**Product**
A six-axis collaborative robot arm with a wrist camera, on a cabinet that one person can wheel from machine to machine.

**Who needs it**
- Small machine shops, laboratories and colleges whose work changes every week.
- Dealers install it and repair it on site with hand tools. They keep few spares.

**Targets**
- Payload 4 kg, reach 900 mm
- Tool speed at full reach: 2.5 m/s
- Repeats within 0.1 mm
- Base and tool flange turn at least half a turn each way, with no cables outside the arm
- Power lost with a full load standing still: tool sinks 40 mm at most
- Every joint can be freed by hand without power
- Arm sealed to IP54
- Arm at most 30 kg, everything together at most 170 kg
- Floor space 800 × 850 mm with all that sticks out; top no higher than 850 mm
- Stands firm while the arm works, on floors up to 20 mm out of level
- Handles bear a 300 N pull
- Emergency stop within reach; EN ISO 10218-1, ISO/TS 15066

**Must fit**
- Tools to ISO 9409-1-50-4-M6, with 24 V through M8 plugs
- Our control box: 420 × 350 × 230 mm, 14 kg, 48 V for the joints
- Mains 100 to 240 V, C13 lead
- Customers' accessories for 8 mm T-slots
- On top: an 8 inch monitor, foot 195 × 125 mm, and a 180 × 148 mm mouse mat

**Volume and cost**
- 1,500 a year
- Works cost at most €9,000

**Shop and suppliers**
Our own assembly, turning, milling, sheet-metal work, welding and coating. Regular suppliers for forgings, profiles, sand, die and investment castings, mouldings, rubber, sintered and printed parts, cut gears, springs, bent tube, circuit boards, motors, gear units and heat treatment.

---

**What the shoulder carries**

I start with the arm stretched out level. From the shoulder axis to the last joint it measures 429 + 411.5 + 106 = 946.5 mm, so the load gives 4 × 9.81 × 0.946 = 37 N m. I allow 14 kg for the moving links, 0.63 m out on average: another 86 N m. The shoulder, J2, therefore holds about 120 N m. J3 holds about 50, J4 about 10 and J5 about 6. J6 feels only the offset of tool and camera. J1 carries no weight, but it must stop an inertia of about 10 kg m².

**Two joint sizes for six axes**

J3 could do with a medium joint. That would mean a third die, a third board and a third spare on the dealer's shelf. The cost aim decides for two sizes, three of each. J1 to J3 share the large one, J4 to J6 the small.

A motor beside its axis with a belt would be easy to reach, but it leaves a lump on the arm and no clear way for cables. I put a frameless motor, a strain wave gear of 100 to 1 and the brake on one hollow axis. The large motor gives 2 N m, so the output has 2 × 100 × 0.7 = 140 N m, which is also what the gear bears. I rate the joint at 135 lasting and 175 peak, under the gear's 204. The small motor's 0.4 N m gives 28, and its gear limits it to 24. At 225°/s the motor turns at 3,750 rpm and gives back 43 V of the 48.

The gear unit's crossed roller bearing carries the link. One magnetic ring reads the motor and a second reads the output, because the first can't see the gear wind up. One step of 19 bits at 1 m is 2π × 1,000 / 524,288 = 0.012 mm.

Each size needs 4,500 housings a year, so they are die-cast in A380. That asks for walls near 2.5 mm, draft, and pockets between the ribs where metal would gather. Base, arm tubes, elbow, end module and camera shell are needed once each. They are hollow, so they become cored A356 castings with machined faces. The upper arm is Ø88 at its waist with a 3.2 mm wall. Even the brake's hardest catch, 257 N m, bends it with only 257,000 / 17,400 = 15 MPa, so castability sets the wall. Covers and trim rings are moulded in PC-ABS.

**When the power goes**

A friction brake could stop the motor anywhere. To hold J2 with discs of this size it needs at least 130 N, twice that with some reserve, and a magnet would have to pull that off all day in a sealed housing. I let four small springs push two pins into the path of a four-toothed ratchet. A solenoid holds them clear with 0.25 A, which is 0.25² × 15 = 0.9 W.

The ratchet is squeezed between bronze discs by wave washers. It slips at 270 × 0.2 × 2 × 0.0165 = 1.8 N m, which softens the catch. With the gear's losses that is still 180 / 0.7 = 257 N m at the joint, above the gear's 204, so catches at speed must stay rare, and the gear's supplier must say whether it bears them at all. The loaded shoulder gives back only 120 × 0.7 / 100 = 0.84. The small joints use one washer instead of three and slip at 0.36 N m.

The motor can run a quarter turn before a tooth meets a pin, 0.9° at the joint. J2, J3 and J4 together let the tool down 16 + 9 + 2 = 27 mm.

**Wires through turning joints**

48 V, bus and camera lead run through tubes with bores of 18 and 13 mm. Slip rings would allow endless turning, but they cost more and nobody asks for it. The cores lie loose and twist; only the two runs in the arm tubes have a braid. J1 turns 270° over 440 mm, or 614°/m. J6 turns the same over 268 mm, or 1,007°/m, against 1,125 allowed for the screened pairs. Each joint has its own drive board, so only power and bus pass from board to board.

The camera sits 75 mm beside the flange's axis and looks past the tool. Its pod reaches 54 mm beyond the tool face, so on that side a tool must stay within about 45 mm of the axis.

**A cabinet that does not tip**

The cabinet with its box weighs about 118 kg; I take its centre of mass as the middle. The stretched arm, swung at 180°/s, pulls outward with 12.6 kg m × 3.14² = 124 N at 0.89 m height. That makes 111 N m, and with the 120 of its weight about 230.

On castors the wheels can trail inward to 144 mm from the middle: 118 × 9.81 × 0.144 = 167 N m. That tips. So the foot plate grows ears, and four screw feet stand 272 and 320 mm out. The lesser gives 315 N m. The feet lift the cabinet off its castors for work. Someone will forget them, so before release each foot needs a switch in the safety circuit that keeps the joints without power until all four feet are screwed down below the wheels. Its place has to be worked out: the crank sweeps the room above the plate, the foot must count as down over 111 mm of travel, and the control box needs a safe input for it.

A welded sheet cabinet would be plainer, but customers want 8 mm slots. I use sawn aluminium profiles, tied through the plates by an M8 rod at each corner, with 1.5 mm steel panels that slide into their grooves or are screwed to their slots. The 12 mm foot plate is steel, because its 37 kg or so lie low. The middle plate and arm plate are aluminium: in steel they would add 33 kg and pass the limit.

The arm stands at one end, on a 20 mm plate over an 8 mm steel subdeck whose four legs reach down to the middle plate. That leaves a deck of 240 × 310 mm for monitor and mat.

The handles are stainless tube, 25 × 1.5, sunk into the top edges. A pull of 300 N in the middle of the long one bends it with 300 × 515 / 4 / 614 = 63 MPa; 304 steel yields at about 200.

**Building and repairing**

The cabinet grows from the foot plate up. Each joint is built on the bench; its trim ring, cover and rubber band come last. The links are then joined one by one, each length of cable going in while its way is still open. Eight screws per face are turned from the side with an open spanner, under a rubber band. A dealer can swap one joint that way. The control box is reached by unscrewing the back panels.

**Against the brief**

- Payload and reach: reach met, 946.5 mm; payload not shown. J2 has 135 N m against about 120, or 130 with the load's centre 100 mm before the flange, but the links' share is a guess: they have to be weighed.
- Speed: met by calculation for the level swing, 3.14 rad/s × 0.95 m = 3.0 m/s, but usable only out of people's reach. Missed where J2 lowers the stretched full load: held to 120°/s for the sake of the stop, it gives 2.09 × 0.95 = 2.0 m/s. For 2.5 there, a load with its centre 100 mm before the flange takes 11 × 2.63 / 45 = 0.64 s to stop, so the relays must cut power later, or the buyer must be asked to take less.
- Repeatability: to be tested.
- Turning range: met, ±270° at base and flange. There are no hard stops, only software limits. All joints that can turn past their range, not only these two, need stops before release, or a hand that turns them freed can overtwist the cables.
- Cables inside: met; only the supply cable shows, at the fixed base. J6's twist has the least reserve and its loop bends tightly, so it needs a life test.
- Sinking: 27 mm by geometry; brake delay and slip to be tested.
- Freeing by hand: missed from outside. It takes the joint's cover off and a thumb on the solenoid's cap. That is slow if someone is trapped, so before release each cover needs a sealed button, sunk so that nobody presses it by chance, that frees the brake from outside without tools. Its room has to be worked out: in the small joints the raised cap stands about 1 mm under the cover, and in the large ones the button must reach 13.5 mm down, close past the cables.
- IP54: to be tested. Covers have O-rings, screw rings have bands. At the joints these end 0.3 mm short of the turning flange, where a seal must be added or come with the gear unit.
- Mass: met, arm about 23 kg, total about 141 kg.
- Floor space: met, about 695 × 765 mm with castors and cranks turned outward; with the arm as drawn, its camera 462 mm from the middle, 695 × 845.
- Height: met, 747 mm on the castors, with 100 mm of lift to spare.
- Uneven floor: met, the feet reach 111 mm down.
- Standing firm: missed as long as the feet can be forgotten or a power failure can lift the cabinet; otherwise to be tested. The level swing leaves a margin, but braking an upright arm at J2's full peak comes to about 370 N m for a moment, more than the 315. The controller therefore slows any move that, together with the stop that may end it, would put more than 280 N m on the feet. Upright, J2 then brakes with 175 × 280 / 370 = 132 N m at most. A power failure at full speed is beyond the controller: J2's catch slips only at 257 N m, which upright puts 370 × 257 / 175 = 543 N m on the feet for 10 × 3.14 / 257 = 0.12 s. By that sum the cabinet lifts, so the control box needs a store that keeps up the 48 V until the drives have braked. Whether the cabinet then stays on its feet is to be tested.
- Handle: met for the bar; its welds and end screws are to be tested.
- Stop and standards: the stop button is within reach, on a corded hand controller that magnets hold to the front panel. J1 brakes the stretched arm with half its peak, to spare the feet, and stops it in 10 × 3.14 / 87.5 = 0.36 s, before power is cut at 0.5 s. J2 would be too slow if it lowered the stretched full load at 180°/s: 175 − 120 leaves 55 N m, and 10 × 3.14 / 55 = 0.57 s. The controller therefore lets it lower at 120°/s at most, which stops in 10 × 2.09 / 55 = 0.38 s. With the load's centre 100 mm before the flange it takes 11 × 2.09 / 45 = 0.51 s, one more reason for a later cut. The hand controller still needs the three-position enabling switch of EN ISO 10218-1. Contact forces are to be tested. At full speed the stretched arm carries 10 × 3.14² / 2 = 49 J, far too much for a blow to a person, so the controller holds every point of the arm to 250 mm/s, or 10 × 0.26² / 2 = 0.34 J, until that test allows more, at the price of slower work. The dealer sets full speed free only where people are kept out of reach. A fault in the computer could lift this limit unseen, so before release the control box needs a safe watch on speed that stops the arm when the limit is passed. It has to be worked out: so far the box has only safety relays.
- Interfaces: met, with four M6 on Ø50, 24 V on M8 sockets, a C14 inlet for the C13 lead, 8.2 mm slots, a back opening of 520 × 275 mm for the control box, and 125 + 148 = 273 of the deck's 310 mm for monitor and mat.
- Cost: not costed; suppliers' prices and our own hours must be added up against the €9,000. Two joint sizes, die-cast housings and stock profiles serve it.

The model still lacks the foot switches, the brake buttons on the covers, the joint stops, the seals at the turning flanges, the enabling switch, the 48 V store and the safe watch on speed.

design.py (build123d, millimetres) builds the pieces and their assembly, and ends with product, the parts list, where each made piece names the folder of its shop programs. Its other words: bodies: what moves as one, the first standing still; joins: how the copies of a body hold; joints: a tree, each at 0 in the pose drawn; couples: gears, screws, belts and cables; followers: pushed along until they touch; springs: their two ends; order: each copy with the way it comes from, and how far; show: about six seconds of the product at work; yearly: how many are made in a year; spec: the ratings, loads, sizes and flows of such a product; drives: what moves each axis; tools: tool points with their payload; harnesses: wires and cables with their ends, holds and runs, cut to length. Part 1 of 4:

FILE: design.py
"""Six-axis collaborative arm, 900 mm reach and 4 kg payload, with a wrist camera, on a wheeled cabinet."""

from collections import defaultdict
from functools import cache
from math import cos, radians, sin, sqrt, tan

from build123d import *


# ---------------------------------------------------------------- axes
SHOULDER_HEIGHT, UPPER_ARM, FOREARM, ELBOW_OFFSET, FLANGE_REACH = 145.2, 429, 411.5, 129.7, 113.2
POSE = (0, 17.5, -129.5, -21, 90, 0)  # degrees from the upright arm
LIMITS = (270, 180, 155, 180, 180, 270)
SPEEDS = (180, 180, 225, 225, 225, 225)
RATIO = 100  # the gears pass on 70% of the motor's torque


# ---------------------------------------------------------------- joint modules
# A module's z is its axis, from the output toward the cover; its side port looks along +x from the origin.
class Large:
    name, rated, peak, amps, lead = "Large", 135, 175, 15, "AWG16 PTFE"  # amps that the motor's leads carry without end
    reducer = "strain wave reducer, high-torque hollow unit 25 with crossed roller output bearing, 100 to 1, 140 N m lasting load, 204 N m peak, bore 29, input grooved for snap rings"
    # Both motors are wound for 0.133 N m/A: at 225 degrees a second, 3750 rpm, they give back 43 V of the 48.
    motor = "frameless torque motor 85 x 20, bore 51, 2 N m, 48 V, 15 A, 3800 rpm"
    neck, barrel = 117, 121
    face, front, back, port = -81, -62, 79, 65  # output face, end of the barrel, cover's top, port face
    seam, cover_seam = 32.5, 44.5  # where the two slanted seams cross the axis
    cover_edge, cover_dish = 9, 86
    pillar_r, pillar_angles, pillar_top = 51.5, (45, 135, 225, 315), 69
    pillars = (60, 60, 60, 60)
    rim, band_seat, skirt_end = 9, 113.4, -65
    bolt, bolt_length, bolt_circle, pilot = 5, 20, 100, 86  # ring of eight joining screws
    pilot_height, gear_circle = 12, 102  # the pilot's land is in its bore before the captive screws touch
    web, hub_face, hub, hub_screw, hub_screw_length, hub_circle = 7, -72, 78, 5, 16, 60  # output flange
    gear_seat, gear_flange, gear_flange_t, gear_body, gear_end = -51, 110, 9, 90, -23.5  # reducer size 25
    gear_screw, gear_screw_length, cam, input_d, input_bore, input_end = 4, 16, 62, 40, 29, -9
    motor_bearing, tube_bearing = (40, 52, 7), (25, 37, 7)  # 6808 and 6805
    snap_width, snap_t, shaft_groove, bore_groove = 2.3, 1.5, 38.5, 53.5  # lugless snap rings behind the motor bearing
    stator, stator_bore, stack_z, stack, winding, stator_rim, rotor_bore = 85, 63, -16.5, 20, 5.5, 2.2, 51
    deck, room, throat, port_floor = 16, 113.5, 60, 48.5  # face under the brake, and the rooms round it
    ribs, ledge = pillar_angles, 6  # between barrel and motor sleeve; the reducer is screwed to the ledge
    tube, tube_tip, tube_bore, shaft_bore = 22, 20.5, 18, 24
    wave_washers = 3  # nested, they press with 270 N
    board, board_notch = 108, 40
    tube_flange, tube_start, waist = 9, 17.5, 88  # end flange, start and middle of the arm tube that fits this port
    tube_circle, tube_way = 70, 60


class Small:
    name, rated, peak, amps, lead = "Small", 24, 54, 5.8, "AWG22 PTFE"
    reducer = "strain wave reducer, slim hollow unit 17 with crossed roller output bearing, 100 to 1, 24 N m, bore 19, input grooved for snap rings"
    motor = "frameless torque motor 60 x 10, bore 33, 0.4 N m, 48 V, 3 A, 3800 rpm"
    neck, barrel = 86, 89
    face, front, back, port = -58, -46, 60, 48
    seam, cover_seam = 24, 33
    cover_edge, cover_dish = 7, 56
    pillar_r, pillar_angles, pillar_top = 35.5, (60, 180, 300), 52
    pillars = (45, 50, 45)
    rim, band_seat, skirt_end = 5, 83, -48
    bolt, bolt_length, bolt_circle, pilot = 3, 14, 74, 62
    pilot_height, gear_circle = 9, 74
    web, hub_face, hub, hub_screw, hub_screw_length, hub_circle = 6, -51, 54, 3, 12, 42
    gear_seat, gear_flange, gear_flange_t, gear_body, gear_end = -37, 80, 7, 64, -12  # reducer size 17
    gear_screw, gear_screw_length, cam, input_d, input_bore, input_end = 3, 12, 42, 25, 19, 2
    motor_bearing, tube_bearing = (25, 37, 7), (17, 23, 4)  # 6805 and 6703
    snap_width, snap_t, shaft_groove, bore_groove = 1.75, 1.2, 24, 38
    stator, stator_bore, stack_z, stack, winding, stator_rim, rotor_bore = 60, 43, -6, 10, 4.5, 1.8, 33
    deck, room, throat, port_floor = 9.5, 82.5, 58.4, 35
    ribs, ledge = (35, 60, 115, 180, 245, 300, 325), 5
    tube, tube_tip, tube_bore, shaft_bore = 16.5, 15.5, 13, 20
    wave_washers = 1  # it presses with 55 N
    board, board_notch = 78, 28
    tube_flange, tube_start, waist = 6, 11.5, 70
    tube_circle, tube_way = 49, 42


SEAM_SLANT, COVER_SLANT, BARREL_DRAFT = 26, 20, 1
COVER_WALL, STRIPE_WALL, STRIPE_LIP, NOTCH, CORD, SEALING_WASHER = 2.5, 4.1, 3.8, 8, 1.5, (7, 3.2, 0.5)
COVER_SKIRT, COVER_GAP, CORD_SEAT, STRIPE_SPIGOT, MOULDED_PLAY = 1.2, 0.5, 2.2, 2.5, 0.1
COVER_TROUGH, COVER_TROUGH_WIDTH, COVER_DISC = 1.2, 4.5, 0.8  # a ring-shaped trough round the raised disc in the cover's top
BAND_STRETCH, BAND_PLAY, BAND_LIP, SQUEEZE = 0.021, 0.3, 1.5, 0.2  # bands are made under size; the covers' O-rings and the gasket are squeezed by a fifth
BOLTS, GEAR_SCREWS, HUB_SCREWS, PILOT_NOSE, DOWEL, DOWEL_LENGTH, LONG_DOWEL, DOWEL_SUNK = 8, 12, 8, 1, 3, 8, 14, 5
LEAD_IN, SLIP, TIGHT, BOND = 0.5, 0.04, 0.03, 0.05  # chamfer; play, interference and glue gap on a diameter
HUB_GRIP, BEARING_GRIP = 0.045, 0.01  # interference of the rotor shaft on the wave generator, and on the tube bearing
EDGE_BREAK, RIM_BREAK = 0.5, 0.3  # chamfers round the cabinet's plates, and on the rims of arm tubes and flanges
SNAP_PLAY = 0.05  # of a snap ring in its groove
DIE_WALL, DIE_DRAFT, ROOM_DRAFT, POCKET_DRAFT, POCKET_CORNER = 2.5, 2.3, 1.3, 0.7, 1.4  # the housings are die-cast
CORE_PIN, FOOT_PIN = (2.05, 1.7, 18), (2.5, 2, 13)  # radius at root and tip, and length, in the port and under the ribs
TUBE_WALL, END_RING, ELBOW_WALL, LEAD_SLOT, SEAL_WIDTH, PORT_OVERRUN = 3.2, 8, 4.5, 8, 4, 3
PITCH = {2: 0.4, 2.5: 0.45, 3: 0.5, 4: 0.7, 5: 0.8, 6: 1, 8: 1.25, 10: 1.5, 16: 2}
TAP_DRILL = {2: 1.6, 2.5: 2.05, 3: 2.5, 4: 3.3, 5: 4.2, 6: 5, 8: 6.8, 10: 8.5, 16: 14}
CLEAR = {2: 2.4, 2.5: 2.9, 3: 3.4, 4: 4.5, 5: 5.5, 6: 6.6, 8: 9, 10: 11}

# Brake and encoders; heights count from the housing's deck. Only the number of wave washers differs between the two sizes of joint.
# The ratchet is squeezed between two bronze discs that are keyed to the shaft, so the catch pins stop only its own 8 g at a blow.
DISC, DISC_T, DISC_PLAY, WAVE_BORE, WAVE_T, WAVE_HEIGHT, WAVES = 36, 1, 0.2, 30.5, 0.35, 2, 4
RING, RING_BORE, RING_T, LUG_R, LUG_ANGLES = 62, 35, 2.5, 35, (35, 115, 245, 325)  # the carrier
SLIDER, SLIDER_BORE, SLIDER_T, SLIDER_Z, BRAKE_STROKE = 55, 37, 4, 4, 3  # drawn released: the catch pins stand 1.5 under the ratchet, and rise 1.5 into it
GUIDE_R, GUIDE_ANGLES, GUIDE, GUIDE_THREAD, GUIDE_PLAY = 23, (45, 135, 225, 315), 5, 4, 0.2
GUIDE_RELIEF, SPRING_SEAT, SPRING_SEAT_DEPTH = 6, 7, 2  # one round hole and the slot opposite guide the plate; the other two pins stand free
GUIDE_LENGTH = SLIDER_Z + SLIDER_T + BRAKE_STROKE - RING_T
CATCH_SPOTS, CATCH, CATCH_LENGTH = ((0, 22), (0, -22)), 4, 8  # beside the lever's toes; they meet opposite teeth, so that nothing is shoved aside
SPRING, SPRING_WIRE, SPRING_COILS, SPRING_FREE = 6.8, 0.35, 4, 10  # the four give 1.9 N caught and 3.6 N released
SPRING_FITTED = SLIDER_Z + SPRING_SEAT_DEPTH - RING_T
RATCHET_Z, RATCHET_T, RATCHET_ROOT, RATCHET_TIP, SHAFT_END, SHAFT_FLAT, SHAFT_COLLAR = 13.5, 2, 18.8, 23, 30, 13.5, 32.6
WAVE_Z, CLIP_Z = RATCHET_Z - DISC_T - WAVE_HEIGHT, RATCHET_Z + RATCHET_T + DISC_T
COLLAR_Z = WAVE_Z - DISC_T
PIVOT_X, PIVOT_Z, PIVOT, PIVOT_LENGTH, EAR_Y, EAR_WIDTH = -26.5, 12.7, 2, 55, 24.7, 5
LEVER_Y, LEVER_T, LEVER_TOP, LEVER_SWING, TAB_END = 26, 1, 17.5, 6.6, 34  # its arms pass the teeth by 2
# The board regulates the current in the solenoid's 600 turns of 15 ohm, so its force is the same hot and cold. Iron and side gap count as 0.1 mm of air.
# 2 A for 50 ms (43 V at 120 C) pull the plunger in over 3.2 mm with 3.8 N, against 2.3 N of springs and weight.
# Then 0.25 A (0.9 W cold, 1.3 W at 120 C) hold it over the last 0.2 mm with 7.1 N, against 4 N.
SOLENOID_Y, SOLENOID, SOLENOID_HEIGHT, SOLENOID_NOSE, PLUNGER, PLUNGER_Z, HOLD_AMPS = 31, 16, 15, 5, 8, (3, 10.5), 0.25
SHIM = (14, 8, 0.5)  # DIN 988, under the solenoid; picked from 0.1 to 1 thick, it sets the released pins' height within 0.1
SHAFT_TOP, ENCODER_TOP, ENCODER_SEAT, STANDOFF, BOARD_T, BOARD_NOTCH_WIDTH = 21.5, 23, 15, 23, 1.6, 26
MOTOR_TRACKS, OUTPUT_TRACKS, READER = (41, 50), (24, 34), (5, 5, 2)  # diameters between which each ring is read
HEAT_POST, HEAT_POST_R, HEAT_POST_ANGLES, HEAT_POST_FOOT, GAP_PAD = 16, 39.5, (61, 299), 5, 1  # large joints only
BOARD_Z = RING_T + STANDOFF

# ---------------------------------------------------------------- base, elbow, end module
BASE_FOOT, BASE_RIM, BASE_WAIST, BASE_HEIGHT = 178, 4, 145, SHOULDER_HEIGHT + Large.face
BASE_CIRCLE, BASE_POCKET, BASE_POCKET_R, BASE_FLOOR, BASE_FLAT, GLAND_Z = 150, 36, 78, 10, 72, 25
ARM_CABLE, GLAND, GLAND_PITCH = 12, 20, 1.5
BASE_CEILING, BASE_PIN_R, BASE_WASHER = 46, 82, (20, 10.5, 2)
ELBOW_END, ELBOW_FULLNESS = 65, 2.45
END_D, END_SEAM, LIGHT_RING, LIGHT_RING_BORE, END_ROOM, END_CEILING = 85, -98, 5, 80, 78, -63
END_RECESS, END_WEB = Small.pilot_height + 0.3, 2.4  # for J6's pilot, and the wall under it
TOOL_SPIGOT, TOOL_SPIGOT_HEIGHT, TOOL_RECESS, TOOL_CIRCLE = 63, 5, 31.5, 50  # ISO 9409-1-50-4-M6
TOOL_THREAD, LIGHT_RING_SQUEEZE, GASKET_T, GASKET_WIDTH = 7, 0.8, 1, 3  # blind threads; the silicone light ring is the flange's seal
TOOL_SCREW_R, TOOL_SCREW_ANGLES, TOOL_ROOM, LIGHT_WINDOWS = 36, (22.5, 112.5, 225, 292.5), 64, (0, 45, 90, 135, 270, 315)
TOOL_PILOT, TOOL_DOWEL_ANGLE, LIGHT_PIPE, LIGHT_PIPE_SEAT, STATUS_LAMP_R = 2, 337.5, 3, 2.95, 27.5
END_BOARD, END_BOARD_BORE, END_STANDOFF, END_STANDOFF_R, END_STANDOFF_ANGLES = 60, 18, 10, 25, (112.5, 202.5, 337.5)  # seen from the tool
END_BOSS_Z, ANCHOR_RING, ANCHOR_T, ANCHOR_X, ANCHOR_FINGER = -72, (36, 26), 1, -2.7, (4, 9)  # the cable bracket under the standoffs
END_BOARD_Z = END_BOSS_Z - ANCHOR_T - END_STANDOFF
SOCKET_Z, SOCKET_ANGLES, SOCKET_SEAT = -74, (45, 90, 270), 41.5
# M8 sockets to IEC 61076-2-104, of 4, 8 and 3 pins, so that no plug fits another's. Those of 4 and 3 have the sensors' pin order of IEC 60947-5-2
TOOL_PINS = {"Sensor socket": {1: "TOOL1_24V", 2: "DO3", 3: "GND", 4: "DI3"},
             "Tool socket": {1: "TOOL2_24V", 2: "DI0", 3: "DI1", 4: "DI2", 5: "DO0", 6: "DO1", 7: "DO2", 8: "GND"},
             "Analogue socket": {1: "TOOL3_24V", 3: "GND", 4: "AI"}}
POD_X, POD_TOP, POD_FRONT, POD_DEPTH, POD_WIDTH, POD_TAPER, POD_WALL, POD_FULLNESS = -75, -49, -167, 60, 66, 6, 2.5, 2.5
POD_CROWN, POD_SWEEP, POD_EDGE, CROWN_WELL, CROWN_WELL_DEPTH = 31, 75, 0.5, 19, 3
NECK = ((-28, 60, -60), (-35, 49, -62.5), (-43, 44, -63.5), (-51, 46, -62.5), (-59, 54, -59))  # x, width and top: it flares into the module and the pod
FLUTE, FLUTE_AT, FLUTE_START = 12, (22, 30), 6  # in the two corners of the camera shell that look toward the tool
BUTTON_SLANT, BUTTON_Y, BUTTON_Z, BUTTON_PITCH, BUTTON_FIELD = 11, 29, -75, 20, 17
POD_SCREWS, POD_DOWELS = ((-21, 0), (14, 19), (14, -19)), ((-14, 19), (-14, -19))
BULKHEAD_Z, BULKHEAD_T, LENS, CAMERA_CIRCLE, LAMP, LAMP_CIRCLE, WINDOW_T = -154, 3, 16, 25, 46, 38, 2
LAMP_Z, LAMP_STANDOFF, WINDOW_RIM, WINDOW_WASHER = BULKHEAD_Z - 3, 5, 1.4, (6, 2.7, 0.5)
WINDOW_CORD, WINDOW_GAP, WINDOW_LEDGE = 1.5, 1.1, 1.7  # the O-ring on the ledge is soft, so that the thin window squeezes it between the screws too
WINDOW_Z = LAMP_Z - BOARD_T - LAMP_STANDOFF
WAY_D, WAY_X, WAY_Z, WAY_HEIGHT = 32, -34.5, -95, 12  # cable way through the neck

# ---------------------------------------------------------------- cabinet
CART_L, CART_W, POST, POST_ROUND, PROFILE = 680, 470, 80, 42, 40
SPAN_L, SPAN_W = CART_L - 2 * POST, CART_W - 2 * POST
FOOT_Z, FOOT_T, LOWER_H, MID_T, UPPER_H, CAP_T = 108, 12, 218, 15, 392, 2
LOWER_Z = FOOT_Z + FOOT_T
MID_Z = LOWER_Z + LOWER_H
UPPER_Z = MID_Z + MID_T
DECK_Z = UPPER_Z + UPPER_H + CAP_T
RAIL_Z, SHEET, TRAY_BEND = 648, 1.5, 16
TRAY_Z = RAIL_Z + PROFILE / 2
EAR, EAR_REACH, JACK_X, JACK_Y, JACK_THREAD, JACK_TOP, CRANK_ANGLES = 140, 362, 272, 320, 42, 245, (230, 115, 270, 320)
FOOT_PAD, FOOT_PAD_TOP = 100, 24
FOOT_BALL, FOOT_BALL_Z, FOOT_GAP = 14, 21.5, 1  # the spindle turns on its ball end in the pad, its hexagon clear above it
SOLE, CRANK_HUB = 3, 14  # the feet stand on rubber
JACK_BUSH, JACK_BUSH_LENGTH, CRANK_PIN, CRANK_PIN_LENGTH, CRANK_PIN_DROP = 30, 20, 5, 20, 8
CASTOR_X, CASTOR_Y, CASTOR_PLATE, CASTOR_HOLES, CASTOR_TRAIL, CASTOR_TURNS, WHEEL = 270, 180, (85, 100), (60, 80), 36, (270, 270, 55, 55), 80
SLOT, SLOT_LIP, SLOT_DEPTH, PANEL_INSET, PANEL_GROOVE = 8.2, 4.5, 12.2, 1.5, 5
PANEL_GAP, RAIL_GAP = 0.4, 0.8  # over a panel; more under a rail that takes its height from the deck through a handle tray
CAP_SCREWS = ((60, 20), (20, 60))
TIE_CORES, TIE_ROD = ((18, 18), (60, 60)), 275
ARM_X, ARM_PLATE_X, ARM_PLATE_L, DECK_T, SUBDECK_T = 216, 140, 320, 20, 8
DECK_STRIP = 20  # between the arm plate and each long handle recess
ARM_PLATE_W = SPAN_W - 2 * DECK_STRIP - 1
SUBDECK_Z = DECK_Z - DECK_T - SUBDECK_T
LEGS, SLAT_SCREW_Y = [(x, y) for x in (-238, 278) for y in (-65, 65)], 115
GROMMET_AT, GROMMET = (62, -18), 60
EARTH_AT, PLATE_EARTH_AT, PANEL_EARTH_AT, EARTH_RING_T, EARTH_WASHER_T = (228, 26), (250, 20), (25, 260), 0.8, 0.5
SERVICE_LAP, SERVICE_SCREW_Z, INTAKE, INTAKE_PITCH = 30, (45, 185), (60, 5), (80, 14)  # the back panels come off
BAR, BAR_WALL, BAR_DROP, BAR_SOCKET, BAR_SOCKET_LENGTH, END_PLATE_T = 25, 1.5, 22, 30, 14, 2
END_PLATE_SCREWS = ((71, 11), (20, 66))  # from the outer face, and below the deck
VENT, VENT_PITCH, VENT_DROP, WALL_SCREW_DROP = (106, 14), 148, 41, 8
MULLION_X, NICHE_DEPTH, DOOR_PROUD, DOOR_DEPTH, LOWER_SCREW_Z = 98, 32, 3, 32, (55, 165)
MAINS_HOLE, INLET = (0, 330), (27.5, 32, 30)  # fused IEC 60320 C14 inlet in the tall end panel
BOX, BOX_Y, BOX_SCREWS = (420, 350, 230), -20, (360, 280)  # control box
# Its sockets stand in a row on its back, in the middle of the service opening, and take angled plugs: plug, place along x and bezel
BOX_SOCKETS = {"mouse": ("USB-A", -90, 20), "supply": ("barrel", -50, 14), "video": ("HDMI", -5, 24), "arm": ("M23 13", 55, 30), "controller": ("M12 12", 115, 18), "mains": ("C13", 170, 32)}
BOX_SOCKET_Z, BOX_SOCKET_HEIGHT = 140, 3
STICK, STICK_AT, STICK_WALL, STOP_X, KEYPAD, KEYPAD_X = (140, 54, 24), (-46, 617), 2, -40, (76, 42), 22


# ---------------------------------------------------------------- features that many pieces share
UP = (Align.CENTER, Align.CENTER, Align.MIN)
DOWN = (Align.CENTER, Align.CENTER, Align.MAX)
CUT = Mode.SUBTRACT
FLIP = Rot(180, 0, 0)


def polar(r, angle):
    return r * cos(radians(angle)), r * sin(radians(angle))


def circle_of(d, count, start=0):
    return [polar(d / 2, start + k * 360 / count) for k in range(count)]


def corners(x, y):
    return [(-x, -y), (x, -y), (x, y), (-x, y)]


def turn(profile, mode=Mode.ADD):
    """Revolves an outline of (diameter, z) about z."""
    with BuildSketch(Plane.XZ) as outline:
        Polygon(*[(d / 2, z) for d, z in profile], align=None)
    revolve(outline.sketch, Axis.Z, mode=mode)


def ring(outer, inner, z0, z1, mode=Mode.ADD):
    turn([(inner, z0), (outer, z0), (outer, z1), (inner, z1)], mode)


def holes(on, spots, d, depth):
    """Holes down from the plane or location given."""
    with Locations(*[Location(on) * Pos(x, y) for x, y in spots]):
        Cylinder(d / 2, depth, align=DOWN, mode=CUT)


def drilled_depth(m, depth):
    return depth + 2 * PITCH[m]


def tapped(on, spots, m, depth):
    holes(on, spots, m, depth)
    holes(on, spots, TAP_DRILL[m], drilled_depth(m, depth))


def reamed(on, spots, d, depth):
    holes(on, spots, d, depth)
    holes(on, spots, round(d - 0.2, 1), depth + 0.6)


def level(z):
    return Pos(0, 0, z)


def bolt_spots(s):
    return circle_of(s.bolt_circle, BOLTS, 180 / BOLTS)


def bolt_depth(s):
    return s.bolt_length - s.rim + 2 * PITCH[s.bolt]


def joining_face(s, on, depth, deeper=0):
    """The female side of an interface: pilot bore with its lead-in, eight threads and the dowel's hole."""
    holes(on, [(0, 0)], s.pilot, depth)
    with Locations(on):
        Cone(s.pilot / 2, s.pilot / 2 + LEAD_IN, LEAD_IN, align=DOWN, mode=CUT)
    tapped(on, bolt_spots(s), s.bolt, bolt_depth(s) + deeper)
    reamed(on, [(0, s.bolt_circle / 2)], DOWEL - 0.02, DOWEL_SUNK + 1)


def port_face(s):
    return Pos(s.port, 0, 0) * Rot(0, 90, 0)


def slanted(z, angle):
    return Plane(level(z) * Rot(0, -angle, 0))


def barrel_r(s, z):
    """The barrel is widest on the port's axis: crowned toward the output, drafted toward the cover."""
    if z >= 0:
        return s.barrel / 2 - z * tan(radians(BARREL_DRAFT))
    return s.barrel / 2 - (s.barrel - s.neck) / 2 * (0.4 + 0.6 * z / s.front) * z / s.front


# ---------------------------------------------------------------- joint module: housing, stripe, cover
def port_blend(s):
    """The side port: a circle at its face that flares out and sinks into the barrel."""
    r, rails = s.neck / 2, []
    for angle in range(0, 360, 10):
        y, z = polar(r, angle)
        share = z / r
        reach = z + share * ((r + 2 - abs(z)) * 0.9 if z > 0 else (r + 2.6 - abs(z)) * (1.6 - 0.6 * share**2))
        crease, end = (sqrt((barrel_r(s, v) - sunk) ** 2 - y * y) for v, sunk in ((z, 0), (reach, 0.3)))
        rails.append((Vector(s.port, y, z), Vector(crease, y, z), Vector(end, y, reach)))
    rings = [Wire([Edge.make_spline([a * (1 - t) ** 2 + b * 2 * t * (1 - t) + c * t * t for a, b, c in rails], periodic=True, parameters=list(range(len(rails) + 1)))]) for t in (k / 6 for k in range(7))]
    root = Wire([Edge.make_spline([Vector(0, c.Y * 0.9, c.Z * 0.9) for _, _, c in rails], periodic=True, parameters=list(range(len(rails) + 1)))])
    return Solid(Shell([Face(rings[0]), *Shell.make_loft(rings).faces(), *Shell.make_loft([rings[-1], root], ruled=True).faces(), Face(root)])).fix()


@cache
def housing_skin(s):
    with BuildPart() as skin:
        with BuildSketch(Plane.XZ.rotated((0, 0, 180))):
            with BuildLine():
                ThreePointArc(*[(barrel_r(s, z), z) for z in (s.front, s.front / 2, 0)])
                Polyline((s.barrel / 2, 0), (barrel_r(s, s.back), s.back), (0, s.back), (0, s.front), (s.neck / 2, s.front))
            make_face()
        revolve(axis=Axis.Z)
        ring(s.band_seat, 0, s.skirt_end, s.front)
        add(port_blend(s))
    return skin.part


def winding_room(s):
    """Diameter and top of the room round the rear end winding."""
    return s.stator - 2 * s.stator_rim + 2, s.stack_z + s.stack + s.winding + 0.75


def lead_slot(s):
    """Floor of the slot in the port, and the centre of its round end."""
    return s.stator / 2 - 5, s.stack_z + s.stack + 3


def gear_screw_depth(s):
    return s.gear_screw_length - s.gear_flange_t + 2.5 * PITCH[s.gear_screw]


def lug_spots():
    return [polar(LUG_R, a) for a in LUG_ANGLES]


def heat_post_spots(s):
    return [polar(HEAT_POST_R, a) for a in HEAT_POST_ANGLES if s is Large]


def rib(m):
    """Width of a rib that takes a thread."""
    return m + 2.6


def pockets(outer, inner, ribs, depth):
    """Drafted pockets down from z = 0, in a ring between ribs of (angle, width), which narrow toward the outer wall."""
    with BuildPart() as cores:
        with BuildSketch(Plane.XY.offset(1)) as mouths:
            Circle(outer / 2)
            Circle(inner / 2, mode=CUT)
            for angle, width in ribs:
                flank = [(0, width / 2), (outer / 2 - width / 2, width / 2), (outer / 2 + 0.2, width / 5)]
                Polygon(*[(x, -y) for x, y in flank], *flank[::-1], rotation=angle, align=None, mode=CUT)
            fillet(mouths.vertices(), POCKET_CORNER)
        extrude(amount=-depth - 1, taper=POCKET_DRAFT)
    return cores.part


def room_outline(s, floor, top, wall=0):
    return [(s.room + 2 * wall + 2 * (z - s.deck) * tan(radians(ROOM_DRAFT)), z) for z in (floor, top)] + [(0, top)]


@cache
def housing_pockets(s):
    """The heavy places are cored out from the deck, from the reducer's seat and from the port's face"""
    side, mouth = 0.6 * s.port, s.pilot / 2 - 0.4
    port_ribs = [((k + 0.5) * 360 / BOLTS, rib(s.bolt)) for k in range(BOLTS)] + [(90, rib(DOWEL))]
    with BuildPart() as port:
        add(port_face(s) * pockets(s.neck - 2 * DIE_WALL, s.pilot + 1.6 * DIE_WALL, port_ribs, side))
        with Locations(port_face(s) * level(1) * FLIP):
            Cone(mouth, mouth - side * tan(radians(DIE_DRAFT)), side, align=UP)
            if s is Large:
                with Locations(*bolt_spots(s)):
                    Cone(*CORE_PIN, align=UP)
        turn([(0, s.face), *room_outline(s, s.face, s.back, DIE_WALL)], CUT)
    feet = [Pos(*polar(s.pillar_r, a), s.gear_seat - 1) * Solid.make_cone(*FOOT_PIN) for a in s.ribs if s is Large]
    return level(s.deck) * pockets(s.room - 0.4, s.gear_body + 3, [(a, rib(3)) for a in s.ribs], s.deck - s.gear_seat - s.ledge), port.part, *feet


def housing(s):
    (relief, relief_top), (slot_floor, slot_end) = winding_room(s), lead_slot(s)
    stack_top, skirt = s.stack_z + s.stack, s.gear_flange + 1
    with BuildPart() as part:
        with Locations((s.port, 0, s.skirt_end)):
            Box(2 * s.port, 2 * s.port, s.back - s.skirt_end, align=(Align.MAX, Align.CENTER, Align.MIN))
        split(bisect_by=slanted(s.seam, SEAM_SLANT), keep=Keep.BOTTOM)
        turn([(0, s.skirt_end), (skirt, s.skirt_end), (skirt, s.gear_seat), (s.gear_body + 2 * LEAD_IN, s.gear_seat), (s.gear_body, s.gear_seat + LEAD_IN),
              (s.gear_body, s.gear_end + 1), (s.stator + BOND + 2 * LEAD_IN, s.gear_end + 1), (s.stator + BOND, s.gear_end + 1 + LEAD_IN),
              (s.stator + BOND, stack_top), (relief, stack_top), (relief, relief_top), (0, relief_top)], CUT)  # seats of reducer and stator
        turn([(0, stack_top), (s.throat, stack_top), (s.throat, s.deck), *room_outline(s, s.deck, s.back)], CUT)
        add(housing_pockets(s), mode=CUT)
        joining_face(s, port_face(s), s.port - s.port_floor, PORT_OVERRUN)
        with BuildSketch(Plane.YZ.offset(slot_floor)):  # way for the motor's leads
            SlotCenterPoint((0, s.deck), (0, slot_end), LEAD_SLOT)
        extrude(amount=s.port - slot_floor, mode=CUT)
        tapped(level(s.gear_seat) * FLIP, circle_of(s.gear_circle, GEAR_SCREWS), s.gear_screw, gear_screw_depth(s))
        tapped(level(s.deck), lug_spots() + heat_post_spots(s), 3, 8)
        for angle, length in zip(s.pillar_angles, s.pillars):
            seat = s.pillar_top - length
            if seat < s.deck:
                holes(level(s.deck), [polar(s.pillar_r, angle)], 8, s.deck - seat)
            tapped(level(seat), [polar(s.pillar_r, angle)], 3, 7)
        add(housing_skin(s), mode=Mode.INTERSECT)
    return part.part


def drafted(s, inset, z0, z1):
    """Two corners of an outline that follows the barrel at a depth below its skin."""
    return [(2 * (barrel_r(s, z) - inset), z) for z in (z0, z1)]


def slanted_ring(s, outer, inner, below, above):
    with BuildPart() as part:
        turn(drafted(s, outer, 0, s.back) + drafted(s, inner, s.back, 0))
        split(bisect_by=below, keep=Keep.TOP)
        split(bisect_by=above, keep=Keep.BOTTOM)
    return part.part


CORD_INSET = COVER_SKIRT + (1 - SQUEEZE) * CORD


def stripe(s):
    seam, top = slanted(s.seam, SEAM_SLANT), slanted(s.cover_seam, COVER_SLANT)
    with BuildPart() as spigot:  # it centres the stripe in the housing, and the slant then clocks it
        turn([(0, 0), *room_outline(s, 0, s.back, -MOULDED_PLAY)])
        split(bisect_by=seam.offset(-STRIPE_SPIGOT), keep=Keep.TOP)
        split(bisect_by=seam.offset(0.5), keep=Keep.BOTTOM)
        split(bisect_by=Plane.YZ.offset(-s.room / 5), keep=Keep.TOP)
    with BuildPart() as part:
        add([slanted_ring(s, 0, 2 * STRIPE_WALL, seam, top.offset(STRIPE_LIP)), spigot.part])
        turn([(0, 0), *drafted(s, STRIPE_WALL, 0, s.back), (0, s.back)], CUT)
        add(slanted_ring(s, -1, COVER_SKIRT + 2 * MOULDED_PLAY, top, top.offset(5)), mode=CUT)  # the lip centres the cover
        add(slanted_ring(s, -1, CORD_INSET, top.offset(CORD_SEAT), top.offset(5)), mode=CUT)  # the O-ring is squeezed radially, at any height of the cover
    return part.part


def o_ring(way, cord):
    with BuildPart() as part:
        with BuildLine() as path:
            Spline(*[way @ (k / 24) for k in range(24)], periodic=True)
        with BuildSketch(Plane(path.line @ 0, z_dir=path.line % 0)):
            Circle(cord / 2)
        sweep(path=path.line, is_frenet=True)
    return part.part


def cover_seal(s):
    plane = slanted(s.cover_seam, COVER_SLANT).offset(CORD_SEAT + CORD / 2)
    return o_ring(slanted_ring(s, (COVER_SKIRT + CORD_INSET) / 2, 5, Plane.XY.offset(1), plane).faces().filter_by(plane)[0].outer_wire(), CORD)


def screw_notches(s, width, floor):
    """Open pockets round the cover screws, which widen upward."""
    with BuildPart() as notch:
        for z in (floor, s.back + 1):
            with BuildSketch(Plane.XY.offset(z)):
                with Locations((s.pillar_r + 8, 0)):
                    SlotCenterToCenter(16, width + (z - floor) * 0.06)
        loft()
    return [Rot(0, 0, a) * notch.part for a in s.pillar_angles]


def cover_form(s, inset):
    """The cover's outside, or with an inset the room within."""
    top = s.back - inset
    floor, disc = top - COVER_TROUGH, s.cover_dish - 2 * COVER_TROUGH_WIDTH - inset
    with BuildPart() as part:
        turn([(0, 0), *drafted(s, inset, 0, top), (s.cover_dish, top), (s.cover_dish - 5, floor), (disc, floor), (disc - COVER_DISC, floor + COVER_DISC), (0, floor + COVER_DISC)])
        fillet(part.edges().filter_by(GeomType.CIRCLE).group_by(Axis.Z)[-1].sort_by(SortBy.RADIUS)[-1], s.cover_edge - inset)
        add(screw_notches(s, NOTCH + 1.6 * inset, s.pillar_top + COVER_WALL - inset), mode=CUT)
    return part.part


def cover(s):
    seam = slanted(s.cover_seam, COVER_SLANT)
    with BuildPart() as part:
        add(cover_form(s, 0))
        add(cover_form(s, COVER_WALL), mode=CUT)
        split(bisect_by=seam.offset(COVER_GAP), keep=Keep.TOP)
        add(slanted_ring(s, COVER_SKIRT, COVER_WALL + 1, seam, seam.offset(STRIPE_LIP + COVER_GAP)), mode=CUT)  # the skirt slides over the O-ring
        holes(level(s.pillar_top + COVER_WALL), [polar(s.pillar_r, a) for a in s.pillar_angles], CLEAR[3], COVER_WALL)
    return part.part


def band_sizes(s):
    """Outside, bore and width of the band over a ring of screws, before it is stretched on."""
    return s.neck - 0.8, round(s.band_seat * (1 - BAND_STRETCH), 1), s.front - s.face - s.rim - BAND_PLAY


def band(s):
    outside, bore, width = band_sizes(s)
    with BuildPart() as part:
        ring(outside, bore, 0, width)
    return part.part


# ---------------------------------------------------------------- base and links
def base_pockets(width, floor, top, draft):
    with BuildPart() as pocket:
        for z in (floor, top):
            with BuildSketch(Plane.XY.offset(z)):
                with Locations((BASE_POCKET_R + 15, 0)):
                    SlotCenterToCenter(30, width + 2 * (z - floor) * tan(radians(draft)))
        loft()
    return [Rot(0, 0, 45 + 90 * k) * pocket.part for k in range(4)]


def base_room():
    with BuildPart() as room:
        turn([(0, 0), (2 * BASE_PIN_R - 12, 0), (2 * BASE_PIN_R - 14, BASE_FLOOR), (Large.neck + 2, BASE_CEILING), (0, BASE_CEILING)])
        add(base_pockets(BASE_POCKET + 10, 0, BASE_HEIGHT, 2), mode=CUT)
        split(bisect_by=Plane((BASE_FLAT - 6, 0, 0), z_dir=(1, 0, 0.04)), keep=Keep.BOTTOM)
    return room.part


def base_skin():
    with BuildPart() as part:
        with BuildSketch(Plane.XZ):
            with BuildLine():
                ThreePointArc((BASE_FOOT / 2, BASE_RIM), (BASE_WAIST / 2, (BASE_RIM + BASE_HEIGHT) / 2), (Large.neck / 2, BASE_HEIGHT))
                Polyline((Large.neck / 2, BASE_HEIGHT), (0, BASE_HEIGHT), (0, 0), (BASE_FOOT / 2, 0), (BASE_FOOT / 2, BASE_RIM))
            make_face()
        revolve(axis=Axis.Z)
        add(base_pockets(BASE_POCKET, BASE_FLOOR, BASE_HEIGHT, 1.2), mode=CUT)
        with BuildSketch(Plane.XZ):  # flat for the cable gland
            Polygon((BASE_FLAT, BASE_FLOOR), (BASE_FOOT, BASE_FLOOR), (BASE_FOOT, BASE_HEIGHT), (BASE_FLAT - 1.2, BASE_HEIGHT), align=None)
        extrude(amount=36, both=True, mode=CUT)
    return part.part


GLAND_SEAT = Pos(BASE_FLAT, 0, GLAND_Z) * Rot(0, 90, 0)


def make_base():
    with BuildPart() as part:
        add(base_skin())
        add(base_room(), mode=CUT)
        joining_face(Large, level(BASE_HEIGHT), BASE_HEIGHT - BASE_CEILING)
        holes(level(BASE_FLOOR), circle_of(BASE_CIRCLE, 4, 45), 21, 0.5)
        holes(level(BASE_FLOOR), circle_of(BASE_CIRCLE, 4, 45), CLEAR[10], BASE_FLOOR)
        reamed(FLIP, circle_of(2 * BASE_PIN_R, 2, 90), 6.03, 6)  # locating pins
        holes(GLAND_SEAT, [(0, 0)], GLAND, 11)
    return part.part


def tube_length(s):
    return UPPER_ARM - 2 * s.port if s is Large else FOREARM - ELBOW_END - s.port


def tube_ends(s):
    """The two joining faces of an arm tube; z points into the tube."""
    return [level(0), level(tube_length(s)) * (FLIP if s is Large else Rot(0, 180, 0))]


def tube_form(s, inset):
    """The waisted arm tube at a depth below its skin."""
    start, end, r = s.tube_start, tube_length(s) - s.tube_start, s.neck / 2 - inset
    with BuildPart() as part:
        with BuildSketch(Plane.XZ):
            with BuildLine():
                ThreePointArc((r, start), (s.waist / 2 - inset, (start + end) / 2), (r, end))
                Polyline((r, end), (0, end), (0, start), (r, start))
            make_face()
        revolve(axis=Axis.Z)
    return part.part


def tube_room(s):
    with BuildPart() as room:
        add(tube_form(s, TUBE_WALL))
        for end in tube_ends(s):
            split(bisect_by=Plane(end).offset(s.tube_start + END_RING), keep=Keep.TOP)
        fillet([e for e in room.edges() if e.is_closed], 2)
        ring(s.tube_way, 0, 0, tube_length(s))
    return room.part


def tube_spots(s):
    return circle_of(s.tube_circle, BOLTS, 180 / BOLTS)


def arm_tube(s):
    with BuildPart() as lip:
        ring(s.band_seat, s.pilot, s.tube_start - BAND_LIP, s.tube_start)
    with BuildPart() as part:
        add(tube_form(s, 0))
        chamfer([e for e in part.edges() if e.is_closed], RIM_BREAK)
        add([end * lip.part for end in tube_ends(s)])
        add(tube_room(s), mode=CUT)
        for end in tube_ends(s):  # threads and dowel for the end flange
            seat = end * level(s.tube_start) * Rot(0, 180, 0)
            holes(seat, tube_spots(s), s.bolt, END_RING)
            holes(seat, [(0, s.tube_circle / 2)], DOWEL - 0.02, END_RING)
    return part.part


def broken_rim(d, z, toward):
    """The chamfer from a flange's face to its rim."""
    return [(d - 2 * RIM_BREAK, z), (d, z + toward * RIM_BREAK)]


def tube_flange_inner_side(s):
    hub, step = s.pilot - SLIP, s.tube_flange - BAND_LIP
    return [(hub - 0.6, s.tube_start), (hub, s.tube_start - 0.3), (hub, s.tube_flange), (s.band_seat, s.tube_flange), (s.band_seat, step), *broken_rim(s.neck, step, -1)]


def tube_screw_seat(s):
    return s.tube_start + 1.5 * s.bolt - s.bolt_length


def tube_flange_bore(s):
    return [(s.pilot - 6, -s.pilot_height), (s.pilot - 6, tube_screw_seat(s)), (s.tube_way, tube_screw_seat(s)), (s.tube_way, s.tube_start)]


def pilot_side(s, face):
    """The male side of an interface: a tapered nose leads to the land that fits."""
    land, tip = s.pilot - SLIP, face - s.pilot_height
    return [(land - 2 * LEAD_IN, tip), (land, tip + PILOT_NOSE), (land, face), *broken_rim(s.neck, face, 1)]


def tube_flange(s):
    with BuildPart() as part:
        turn(pilot_side(s, 0) + tube_flange_inner_side(s)[::-1] + tube_flange_bore(s)[::-1])
        holes(level(s.tube_start), bolt_spots(s) + tube_spots(s), CLEAR[s.bolt], s.tube_start)
        holes(level(s.tube_flange), [(0, s.bolt_circle / 2)], DOWEL + 0.1, s.tube_flange)
        holes(level(s.tube_start), [(0, s.tube_circle / 2)], DOWEL + 0.1, 4)
    return part.part


ELBOW_OUT = Pos(ELBOW_END, 0, -ELBOW_OFFSET) * Rot(0, 90, 0)


def elbow_form(inset):
    """Circles on planes that fan out from the inside of the bend."""
    across, down = ELBOW_END + Large.neck / 2, ELBOW_OFFSET + Large.face + Small.neck / 2
    with BuildPart() as part:
        for angle in range(0, 91, 10):
            c, n = cos(radians(angle)), sin(radians(angle))
            far = ((abs(c) / across) ** ELBOW_FULLNESS + (n / down) ** ELBOW_FULLNESS) ** (-1 / ELBOW_FULLNESS)
            near = (across - Large.neck) * c * c + (down - Small.neck) * n * n
            middle = (far + near) / 2
            with BuildSketch(Plane((ELBOW_END - middle * c, 0, Large.face - middle * n), x_dir=(c, 0, n), z_dir=(n, 0, -c))):
                Circle((far - near) / 2 - inset)
        loft()
    return part.part


ELBOW_FLANGES = (17, 13)


def elbow_room():
    with BuildPart() as room:
        add(elbow_form(ELBOW_WALL))
        split(bisect_by=Plane.XY.offset(Large.face - ELBOW_FLANGES[0]), keep=Keep.BOTTOM)
        split(bisect_by=Plane.YZ.offset(ELBOW_END - ELBOW_FLANGES[1]), keep=Keep.BOTTOM)
    return room.part


def make_elbow_bend():
    with BuildPart() as part:
        add(elbow_form(0))
        add(elbow_room(), mode=CUT)
        joining_face(Large, level(Large.face), ELBOW_FLANGES[0] + 1)
        joining_face(Small, ELBOW_OUT, ELBOW_FLANGES[1] + 1)
    return part.part


# ---------------------------------------------------------------- end module and camera pod
def pod_section(z, inset):
    """The pod's full oval, drawn in by the inset."""
    with BuildSketch(Plane((POD_X, 0, z))) as section:
        with BuildLine():
            points = []
            for angle in range(0, 360, 15):
                c, n = polar(1, angle)
                full = (abs(c) ** POD_FULLNESS + abs(n) ** POD_FULLNESS) ** (-1 / POD_FULLNESS)
                points.append((c * full * (POD_DEPTH / 2 - inset), n * full * (POD_WIDTH / 2 - inset)))
            Spline(*points, periodic=True)
        make_face()
    return section.sketch


def pod_dome(inset):
    shoulder, height = (POD_DEPTH - POD_CROWN) / 2 - 0.75 * inset, POD_TOP - inset - END_SEAM
    rows = [(END_SEAM + height * sin(radians(POD_SWEEP * t)) / sin(radians(POD_SWEEP)), inset + shoulder * (0.05 * t + 0.95 * t**3)) for t in (k / 7 for k in range(8))]
    with BuildPart() as part:
        loft([pod_section(z, d) for z, d in rows])
    return part.part


def pod_taper(z):
    return POD_TAPER / 2 * (z - END_SEAM) / (POD_FRONT - END_SEAM)


def button_field(side):
    """The flat on either cheek of the dome; its x runs up the pod."""
    c, n = polar(1, BUTTON_SLANT)
    return Location(Plane((POD_X, side * BUTTON_Y, BUTTON_Z), x_dir=(0, -side * n, c), z_dir=(0, side * c, n)))


BUTTON_SEATS = [button_field(side) * Pos(k * BUTTON_PITCH / 2, 0) for side in (1, -1) for k in (1, -1)]
CROWN_SEAT = Pos(POD_X, 0, POD_TOP - CROWN_WELL_DEPTH)
SOCKET_SEATS = [Rot(0, 0, a) * Pos(SOCKET_SEAT, 0, SOCKET_Z) * Rot(0, 90, 0) for a in SOCKET_ANGLES]
POD_SPOTS = [(POD_X + x, y) for x, y in POD_SCREWS]
POD_DOWEL_SPOTS, TOOL_DOWEL_SPOTS = [(POD_X + x, y) for x, y in POD_DOWELS], [polar(TOOL_SCREW_R, TOOL_DOWEL_ANGLE)]
TOOL_SCREW_SPOTS = [polar(TOOL_SCREW_R, a) for a in TOOL_SCREW_ANGLES]
END_STANDOFF_SPOTS = [polar(END_STANDOFF_R, a) for a in END_STANDOFF_ANGLES]
CAMERA_SPOTS = [(POD_X + x, y) for x, y in circle_of(CAMERA_CIRCLE, 3)]
LAMP_SPOTS = [(POD_X + x, y) for x, y in (polar(LAMP_CIRCLE / 2, a) for a in (25, 145, 215, 335))]


def from_below(spots):
    return [(x, -y) for x, y in spots]


@cache
def end_skin():
    with BuildPart() as part:
        for x, width, top in NECK:
            with BuildSketch(Plane.YZ.offset(x)):
                with Locations((0, END_SEAM)):
                    RectangleRounded(width, 2 * (top - END_SEAM), width / 2 - 5)
        loft()
        split(bisect_by=Plane.XY.offset(END_SEAM))
        ring(END_D, 0, END_SEAM, Small.face)
        add(pod_dome(0))
        with Locations(CROWN_SEAT):  # the free button lies sunk in the crown
            Cone(CROWN_WELL / 2, CROWN_WELL / 2 + 1.5, CROWN_WELL_DEPTH, align=UP, mode=CUT)
        for side in (1, -1):
            with BuildSketch(Plane(button_field(side))):
                with Locations((BUTTON_PITCH / 2 - 2, 0)):
                    SlotCenterToCenter(2 * BUTTON_PITCH, BUTTON_FIELD)
            extrude(amount=8, mode=CUT)
    return part.part


@cache
def end_rooms():
    """The hollows of the end module and of the dome, with their screw bosses left standing"""
    with BuildPart() as body:
        ring(END_ROOM, 0, END_SEAM, Small.face - END_RECESS - END_WEB)
        holes(level(END_CEILING), TOOL_SCREW_SPOTS + TOOL_DOWEL_SPOTS, 9, 40)
        holes(level(END_CEILING), from_below(END_STANDOFF_SPOTS), 7, END_CEILING - END_BOSS_Z)
        holes(level(END_CEILING), bolt_spots(Small), 7, 9)
    with BuildPart() as dome:
        add(pod_dome(POD_WALL))
        holes(level(POD_TOP), [(POD_X, 0)], CROWN_WELL + 2 * POD_WALL, CROWN_WELL_DEPTH + 3)
        for side in (1, -1):
            split(bisect_by=Plane(button_field(side)).offset(-3), keep=Keep.BOTTOM)
        with BuildSketch(Plane((POD_X, 0, END_SEAM))):
            for x, y in POD_SCREWS + POD_DOWELS:
                SlotCenterPoint((1.25 * x, 1.25 * y), (x, y), 7)
        extrude(amount=POD_TOP - END_SEAM, mode=CUT)
    return [body.part, dome.part]


def make_end_module_body():
    with BuildPart() as part:
        add(end_skin())
        add(end_rooms(), mode=CUT)
        joining_face(Small, level(Small.face), END_RECESS)
        holes(level(Small.face), [(0, 0)], 30, END_RECESS + END_WEB)
        tapped(level(END_SEAM) * FLIP, from_below(TOOL_SCREW_SPOTS), 4, 12)
        tapped(level(END_SEAM) * FLIP, POD_SPOTS, 3, 7)
        turn([(0, END_SEAM), (LIGHT_RING_BORE + 0.6, END_SEAM), (LIGHT_RING_BORE, END_SEAM + 0.3), (LIGHT_RING_BORE, TOOL_TOP), (0, TOOL_TOP)], CUT)  # centres the tool flange
        reamed(level(TOOL_TOP) * FLIP, from_below(TOOL_DOWEL_SPOTS), DOWEL - 0.02, DOWEL_SUNK + 1)
        reamed(level(END_SEAM) * FLIP, POD_DOWEL_SPOTS, DOWEL - 0.02, DOWEL_SUNK + 1)
        tapped(level(END_BOSS_Z) * FLIP, END_STANDOFF_SPOTS, 3, 7.5)
        holes(level(WAY_Z + WAY_HEIGHT), [(WAY_X, 0)], WAY_D, WAY_HEIGHT)
        for seat in BUTTON_SEATS:
            holes(seat, [(0, 0)], 8, 6)
        holes(CROWN_SEAT, [(0, 0)], 12, 4)
        for seat in SOCKET_SEATS:
            holes(seat * level(2), [(0, 0)], 15, 2)
            holes(seat, [(0, 0)], 8, 4)
    return part.part


def make_light_ring():
    height = LIGHT_RING + LIGHT_RING_SQUEEZE
    with BuildPart() as part:
        turn([(LIGHT_RING_BORE + 0.2, 0), (END_D, 0), (END_D - 0.2, height), (LIGHT_RING_BORE, height)])
    return part.part


TOOL_FACE, TOOL_PLATE_TOP, TOOL_TOP = -FLANGE_REACH, END_SEAM - LIGHT_RING, END_SEAM + TOOL_PILOT
TOOL_PLATE = TOOL_FACE + TOOL_SPIGOT_HEIGHT
TOOL_FRONT = [(TOOL_SPIGOT - 1, TOOL_FACE), (TOOL_SPIGOT, TOOL_FACE + LEAD_IN), (TOOL_SPIGOT, TOOL_PLATE), (END_D - 3, TOOL_PLATE), (END_D, TOOL_PLATE + 1.5)]
TOOL_BACK = [(LIGHT_RING_BORE - SLIP - 0.6, TOOL_TOP), (LIGHT_RING_BORE - SLIP, TOOL_TOP - 0.3), (LIGHT_RING_BORE - SLIP, TOOL_PLATE_TOP), *broken_rim(END_D, TOOL_PLATE_TOP, -1)]
WINDOW_SEATS = [Rot(0, 0, a) * Pos(LIGHT_RING_BORE / 2, 0, END_SEAM - LIGHT_RING / 2) * Rot(0, 90, 0) for a in LIGHT_WINDOWS]


def make_tool_flange():
    with BuildPart() as part:
        turn([(0, TOOL_FACE), *TOOL_FRONT, *TOOL_BACK[::-1], (0, TOOL_TOP)])
        holes(level(TOOL_TOP), [(0, 0)], TOOL_ROOM, TOOL_TOP - TOOL_PLATE_TOP)
        reamed(level(TOOL_TOP), TOOL_DOWEL_SPOTS, DOWEL + 0.02, 4)
        face = level(TOOL_FACE) * FLIP
        holes(face, [(0, 0)], TOOL_RECESS, 6)
        with Locations(face):
            Cone(TOOL_RECESS / 2, TOOL_RECESS / 2 + LEAD_IN, LEAD_IN, align=DOWN, mode=CUT)
        tapped(face, circle_of(TOOL_CIRCLE, 4, 45), 6, TOOL_THREAD)
        reamed(face, [(-TOOL_CIRCLE / 2, 0)], 6, 6.5)
        holes(level(TOOL_TOP), TOOL_SCREW_SPOTS, CLEAR[4], 12)
        holes(level(TOOL_PLATE) * FLIP, from_below(TOOL_SCREW_SPOTS), 8, 3)
        for seat in WINDOW_SEATS:  # for the light pipes
            holes(seat, [(0, 0)], LIGHT_PIPE_SEAT, 10)
    return part.part

def make_light_pipe():
    """From just under three status lamps of the end board, round the corner and out to the light ring"""
    z = END_SEAM - LIGHT_RING / 2
    with BuildPart() as part:
        with BuildLine(Plane.XZ) as path:
            FilletPolyline((STATUS_LAMP_R, END_BOARD_Z - BOARD_T - 1.2), (STATUS_LAMP_R, z), (LIGHT_RING_BORE / 2 - 0.2, z), radius=4)
        with BuildSketch(Plane(path.line @ 0, z_dir=path.line % 0)):
            Circle(LIGHT_PIPE / 2)
        sweep(path=path.line)
    return part.part


def anchor_outline():
    """The cable bracket, up to where its finger is bent."""
    with BuildSketch() as outline:
        Circle(ANCHOR_RING[0] / 2)
        for angle in END_STANDOFF_ANGLES:
            SlotCenterPoint(polar(END_STANDOFF_R - 5, angle), polar(END_STANDOFF_R, angle), 7)
        Circle(ANCHOR_RING[1] / 2, mode=CUT)
        with Locations((ANCHOR_X - 2 * ANCHOR_T, 0)):
            Rectangle(10, ANCHOR_FINGER[0], align=(Align.MAX, Align.CENTER))
        with Locations(*END_STANDOFF_SPOTS):
            Circle(CLEAR[3] / 2, mode=CUT)
    return outline.sketch


def make_cable_bracket():  # the bundle from J6 is tied to its finger, on the axis
    with BuildPart() as part:
        channel(Plane.XZ.shift_origin((ANCHOR_X - 5, 0, 0)), 10, ANCHOR_FINGER[1], ANCHOR_T, ANCHOR_T, ANCHOR_FINGER[0])
        split(bisect_by=Plane.YZ.offset(ANCHOR_X - 5))
        extrude(anchor_outline(), ANCHOR_T)
    return part.part


def shell_rooms():
    """Behind and before the bulkhead that carries camera and lamp"""
    with BuildPart() as rear:
        loft([pod_section(z, POD_WALL + pod_taper(z)) for z in (END_SEAM, BULKHEAD_Z + BULKHEAD_T)])
        with BuildSketch(Plane((POD_X, 0, END_SEAM))):
            for x, y in POD_SCREWS + POD_DOWELS:
                SlotCenterPoint((1.25 * x, 1.25 * y), (x, y), 9)
        extrude(amount=BULKHEAD_Z - END_SEAM, mode=CUT)
    with BuildPart() as front:
        extrude(pod_section(POD_FRONT, POD_TAPER / 2 + WINDOW_RIM + WINDOW_LEDGE), BULKHEAD_Z - POD_FRONT, dir=(0, 0, 1))
        extrude(pod_section(POD_FRONT, POD_TAPER / 2 + WINDOW_RIM), WINDOW_Z + WINDOW_GAP - POD_FRONT, dir=(0, 0, 1))
        holes(level(BULKHEAD_Z), LAMP_SPOTS, 5.5, 3)
    return [rear.part, front.part]


GASKET_SEAT = END_SEAM - (1 - SQUEEZE) * GASKET_T


def make_camera_gasket():
    with BuildPart() as part:
        extrude(pod_section(0, 0.2), GASKET_T, dir=(0, 0, 1))
        extrude(pod_section(0, GASKET_WIDTH - 0.2), GASKET_T, dir=(0, 0, 1), mode=CUT)
    return part.part


def shell_skin(top):
    with BuildPart() as flute:
        Cylinder(FLUTE / 2, END_SEAM - POD_FRONT, align=DOWN)
        fillet(flute.edges().sort_by(Axis.Z)[-1], FLUTE / 2 - 0.5)
    with BuildPart() as part:
        loft([pod_section(z, pod_taper(z) + bevel) for z, bevel in ((top, 0), (POD_FRONT + 3 * POD_EDGE, 0), (POD_FRONT, POD_EDGE))], ruled=True)
        with Locations(*[(POD_X + FLUTE_AT[0], side * FLUTE_AT[1], END_SEAM - FLUTE_START) for side in (1, -1)]):
            add(flute.part, mode=CUT)
    return part.part


def make_camera_shell():
    with BuildPart() as part:
        add(shell_skin(GASKET_SEAT))
        extrude(pod_section(GASKET_SEAT, GASKET_WIDTH), END_SEAM - GASKET_SEAT, dir=(0, 0, 1))  # the screw bosses set the gasket's squeeze
        add(shell_rooms(), mode=CUT)
        back = level(BULKHEAD_Z + BULKHEAD_T)
        holes(back, [(POD_X, 0)], LENS + 0.5, BULKHEAD_T)
        holes(back, CAMERA_SPOTS, CLEAR[3], BULKHEAD_T)
        holes(back, LAMP_SPOTS, 2.5, BULKHEAD_T + 3)
        holes(back, [(POD_X, 20.5)], 11, BULKHEAD_T)
        holes(level(END_SEAM), POD_SPOTS, CLEAR[3], 4)
        reamed(level(END_SEAM), POD_DOWEL_SPOTS, DOWEL + 0.02, 4)
        holes(level(END_SEAM - 4), POD_SPOTS, 6.2, END_SEAM - 4 - POD_FRONT)
    return part.part


def make_camera_window():
    with BuildPart() as part:
        extrude(pod_section(0, POD_TAPER / 2 + 1.6), WINDOW_T, dir=(0, 0, 1))
        holes(level(WINDOW_T), LAMP_SPOTS, CLEAR[2.5], WINDOW_T)  # it unscrews, for the lamp and the pod's screws
    return part.part


def make_window_seal():
    return o_ring(pod_section(WINDOW_Z + WINDOW_GAP / 2, POD_TAPER / 2 + WINDOW_RIM + WINDOW_LEDGE / 2).wire(), WINDOW_CORD)


def make_lamp_board():
    with BuildPart() as part:
        ring(LAMP, LENS + 2, 0, BOARD_T)
        holes(Pos(-POD_X, 0, BOARD_T), LAMP_SPOTS, 2.7, BOARD_T)
    return part.part


def make_end_board():
    with BuildPart() as part:
        ring(END_BOARD, END_BOARD_BORE, 0, BOARD_T)
        holes(level(BOARD_T), END_STANDOFF_SPOTS, 3.2, BOARD_T)
    return part.part


# ---------------------------------------------------------------- inside a joint: output, reducer, motor
def flange_inner_side(s):
    spigot, top = s.input_d + 5 - SLIP, s.hub_face + 1.5
    hub = [(s.hub, s.hub_face), (s.hub, s.face + s.rim)] if s.hub_face > s.face + s.rim else []
    return [(spigot - 2 * LEAD_IN, top), (spigot, top - LEAD_IN), (spigot, s.hub_face), *hub, *broken_rim(s.neck, s.face + s.rim, -1)]


def flange_bore(s):
    web, seat = s.hub_face - s.web, s.tube_bearing[0] + 1
    return [(s.pilot - 8, s.face - s.pilot_height), (s.pilot - 8, web), (seat + 2 * LEAD_IN, web), (seat, web + LEAD_IN), (seat, s.hub_face + 1.5)]


def output_flange(s):
    with BuildPart() as part:
        turn(pilot_side(s, s.face) + flange_inner_side(s)[::-1] + flange_bore(s)[::-1])
        holes(level(s.hub_face), bolt_spots(s), CLEAR[s.bolt], s.hub_face - s.face)
        holes(level(s.hub_face), circle_of(s.hub_circle, HUB_SCREWS), CLEAR[s.hub_screw], s.web)
        holes(level(s.hub_face), [(0, s.bolt_circle / 2)], DOWEL + 0.1, s.hub_face - s.face)
    return part.part


def tube_outside(s):
    """From the tip under the cover to the collar on the output flange."""
    top, journal, seat, web = s.deck + BOARD_Z + 3, s.tube_bearing[0] - SLIP, s.tube_bearing[0] + 1 + 2 * TIGHT, s.hub_face - s.web
    shoulder = s.input_end + s.tube_bearing[2]
    tip, stop = s.tube_tip - SLIP, s.deck + ENCODER_SEAT  # the encoder ring slides on up to this shoulder, and is bonded
    return [(tip - 0.6, top), (tip, top - 1), (tip, stop), (s.tube, stop), (s.tube, shoulder + LEAD_IN), *([(journal - 0.5, shoulder + LEAD_IN)] if s is Large else []), (journal, shoulder),
            (journal, s.hub_face + 2.2), (seat, s.hub_face + 1.2), (seat, web), (seat + 3, web), (seat + 3, web - 1.5)]


def cable_tube(s):
    outside = tube_outside(s)
    top, foot = outside[0][1], outside[-1][1]
    with BuildPart() as part:
        turn(outside + [(s.tube_bore + 2, foot), (s.tube_bore, foot + 1), (s.tube_bore, top - LEAD_IN), (s.tube_bore + 2 * LEAD_IN, top)])
    return part.part


def snap_z(s):
    return s.gear_end - SEAL_WIDTH - SNAP_PLAY - s.snap_t


def motor_bearing_z(s):
    """This bearing locates the rotor and takes the wave generator's thrust, 140 N either way: each of its rings lies between a shoulder and a snap ring."""
    return snap_z(s) - s.motor_bearing[2]


def snap_ring(s, bore, gap):
    with BuildPart() as part:
        ring(bore + 2 * s.snap_width, bore, 0, s.snap_t)
        Box(bore, gap, s.snap_t, align=(Align.MIN, Align.CENTER, Align.MIN), mode=CUT)
    return part.part


def shaft_snap_ring(s):
    return snap_ring(s, s.shaft_groove, 3)


def bore_snap_ring(s):
    return snap_ring(s, s.bore_groove - 2 * s.snap_width, 7)
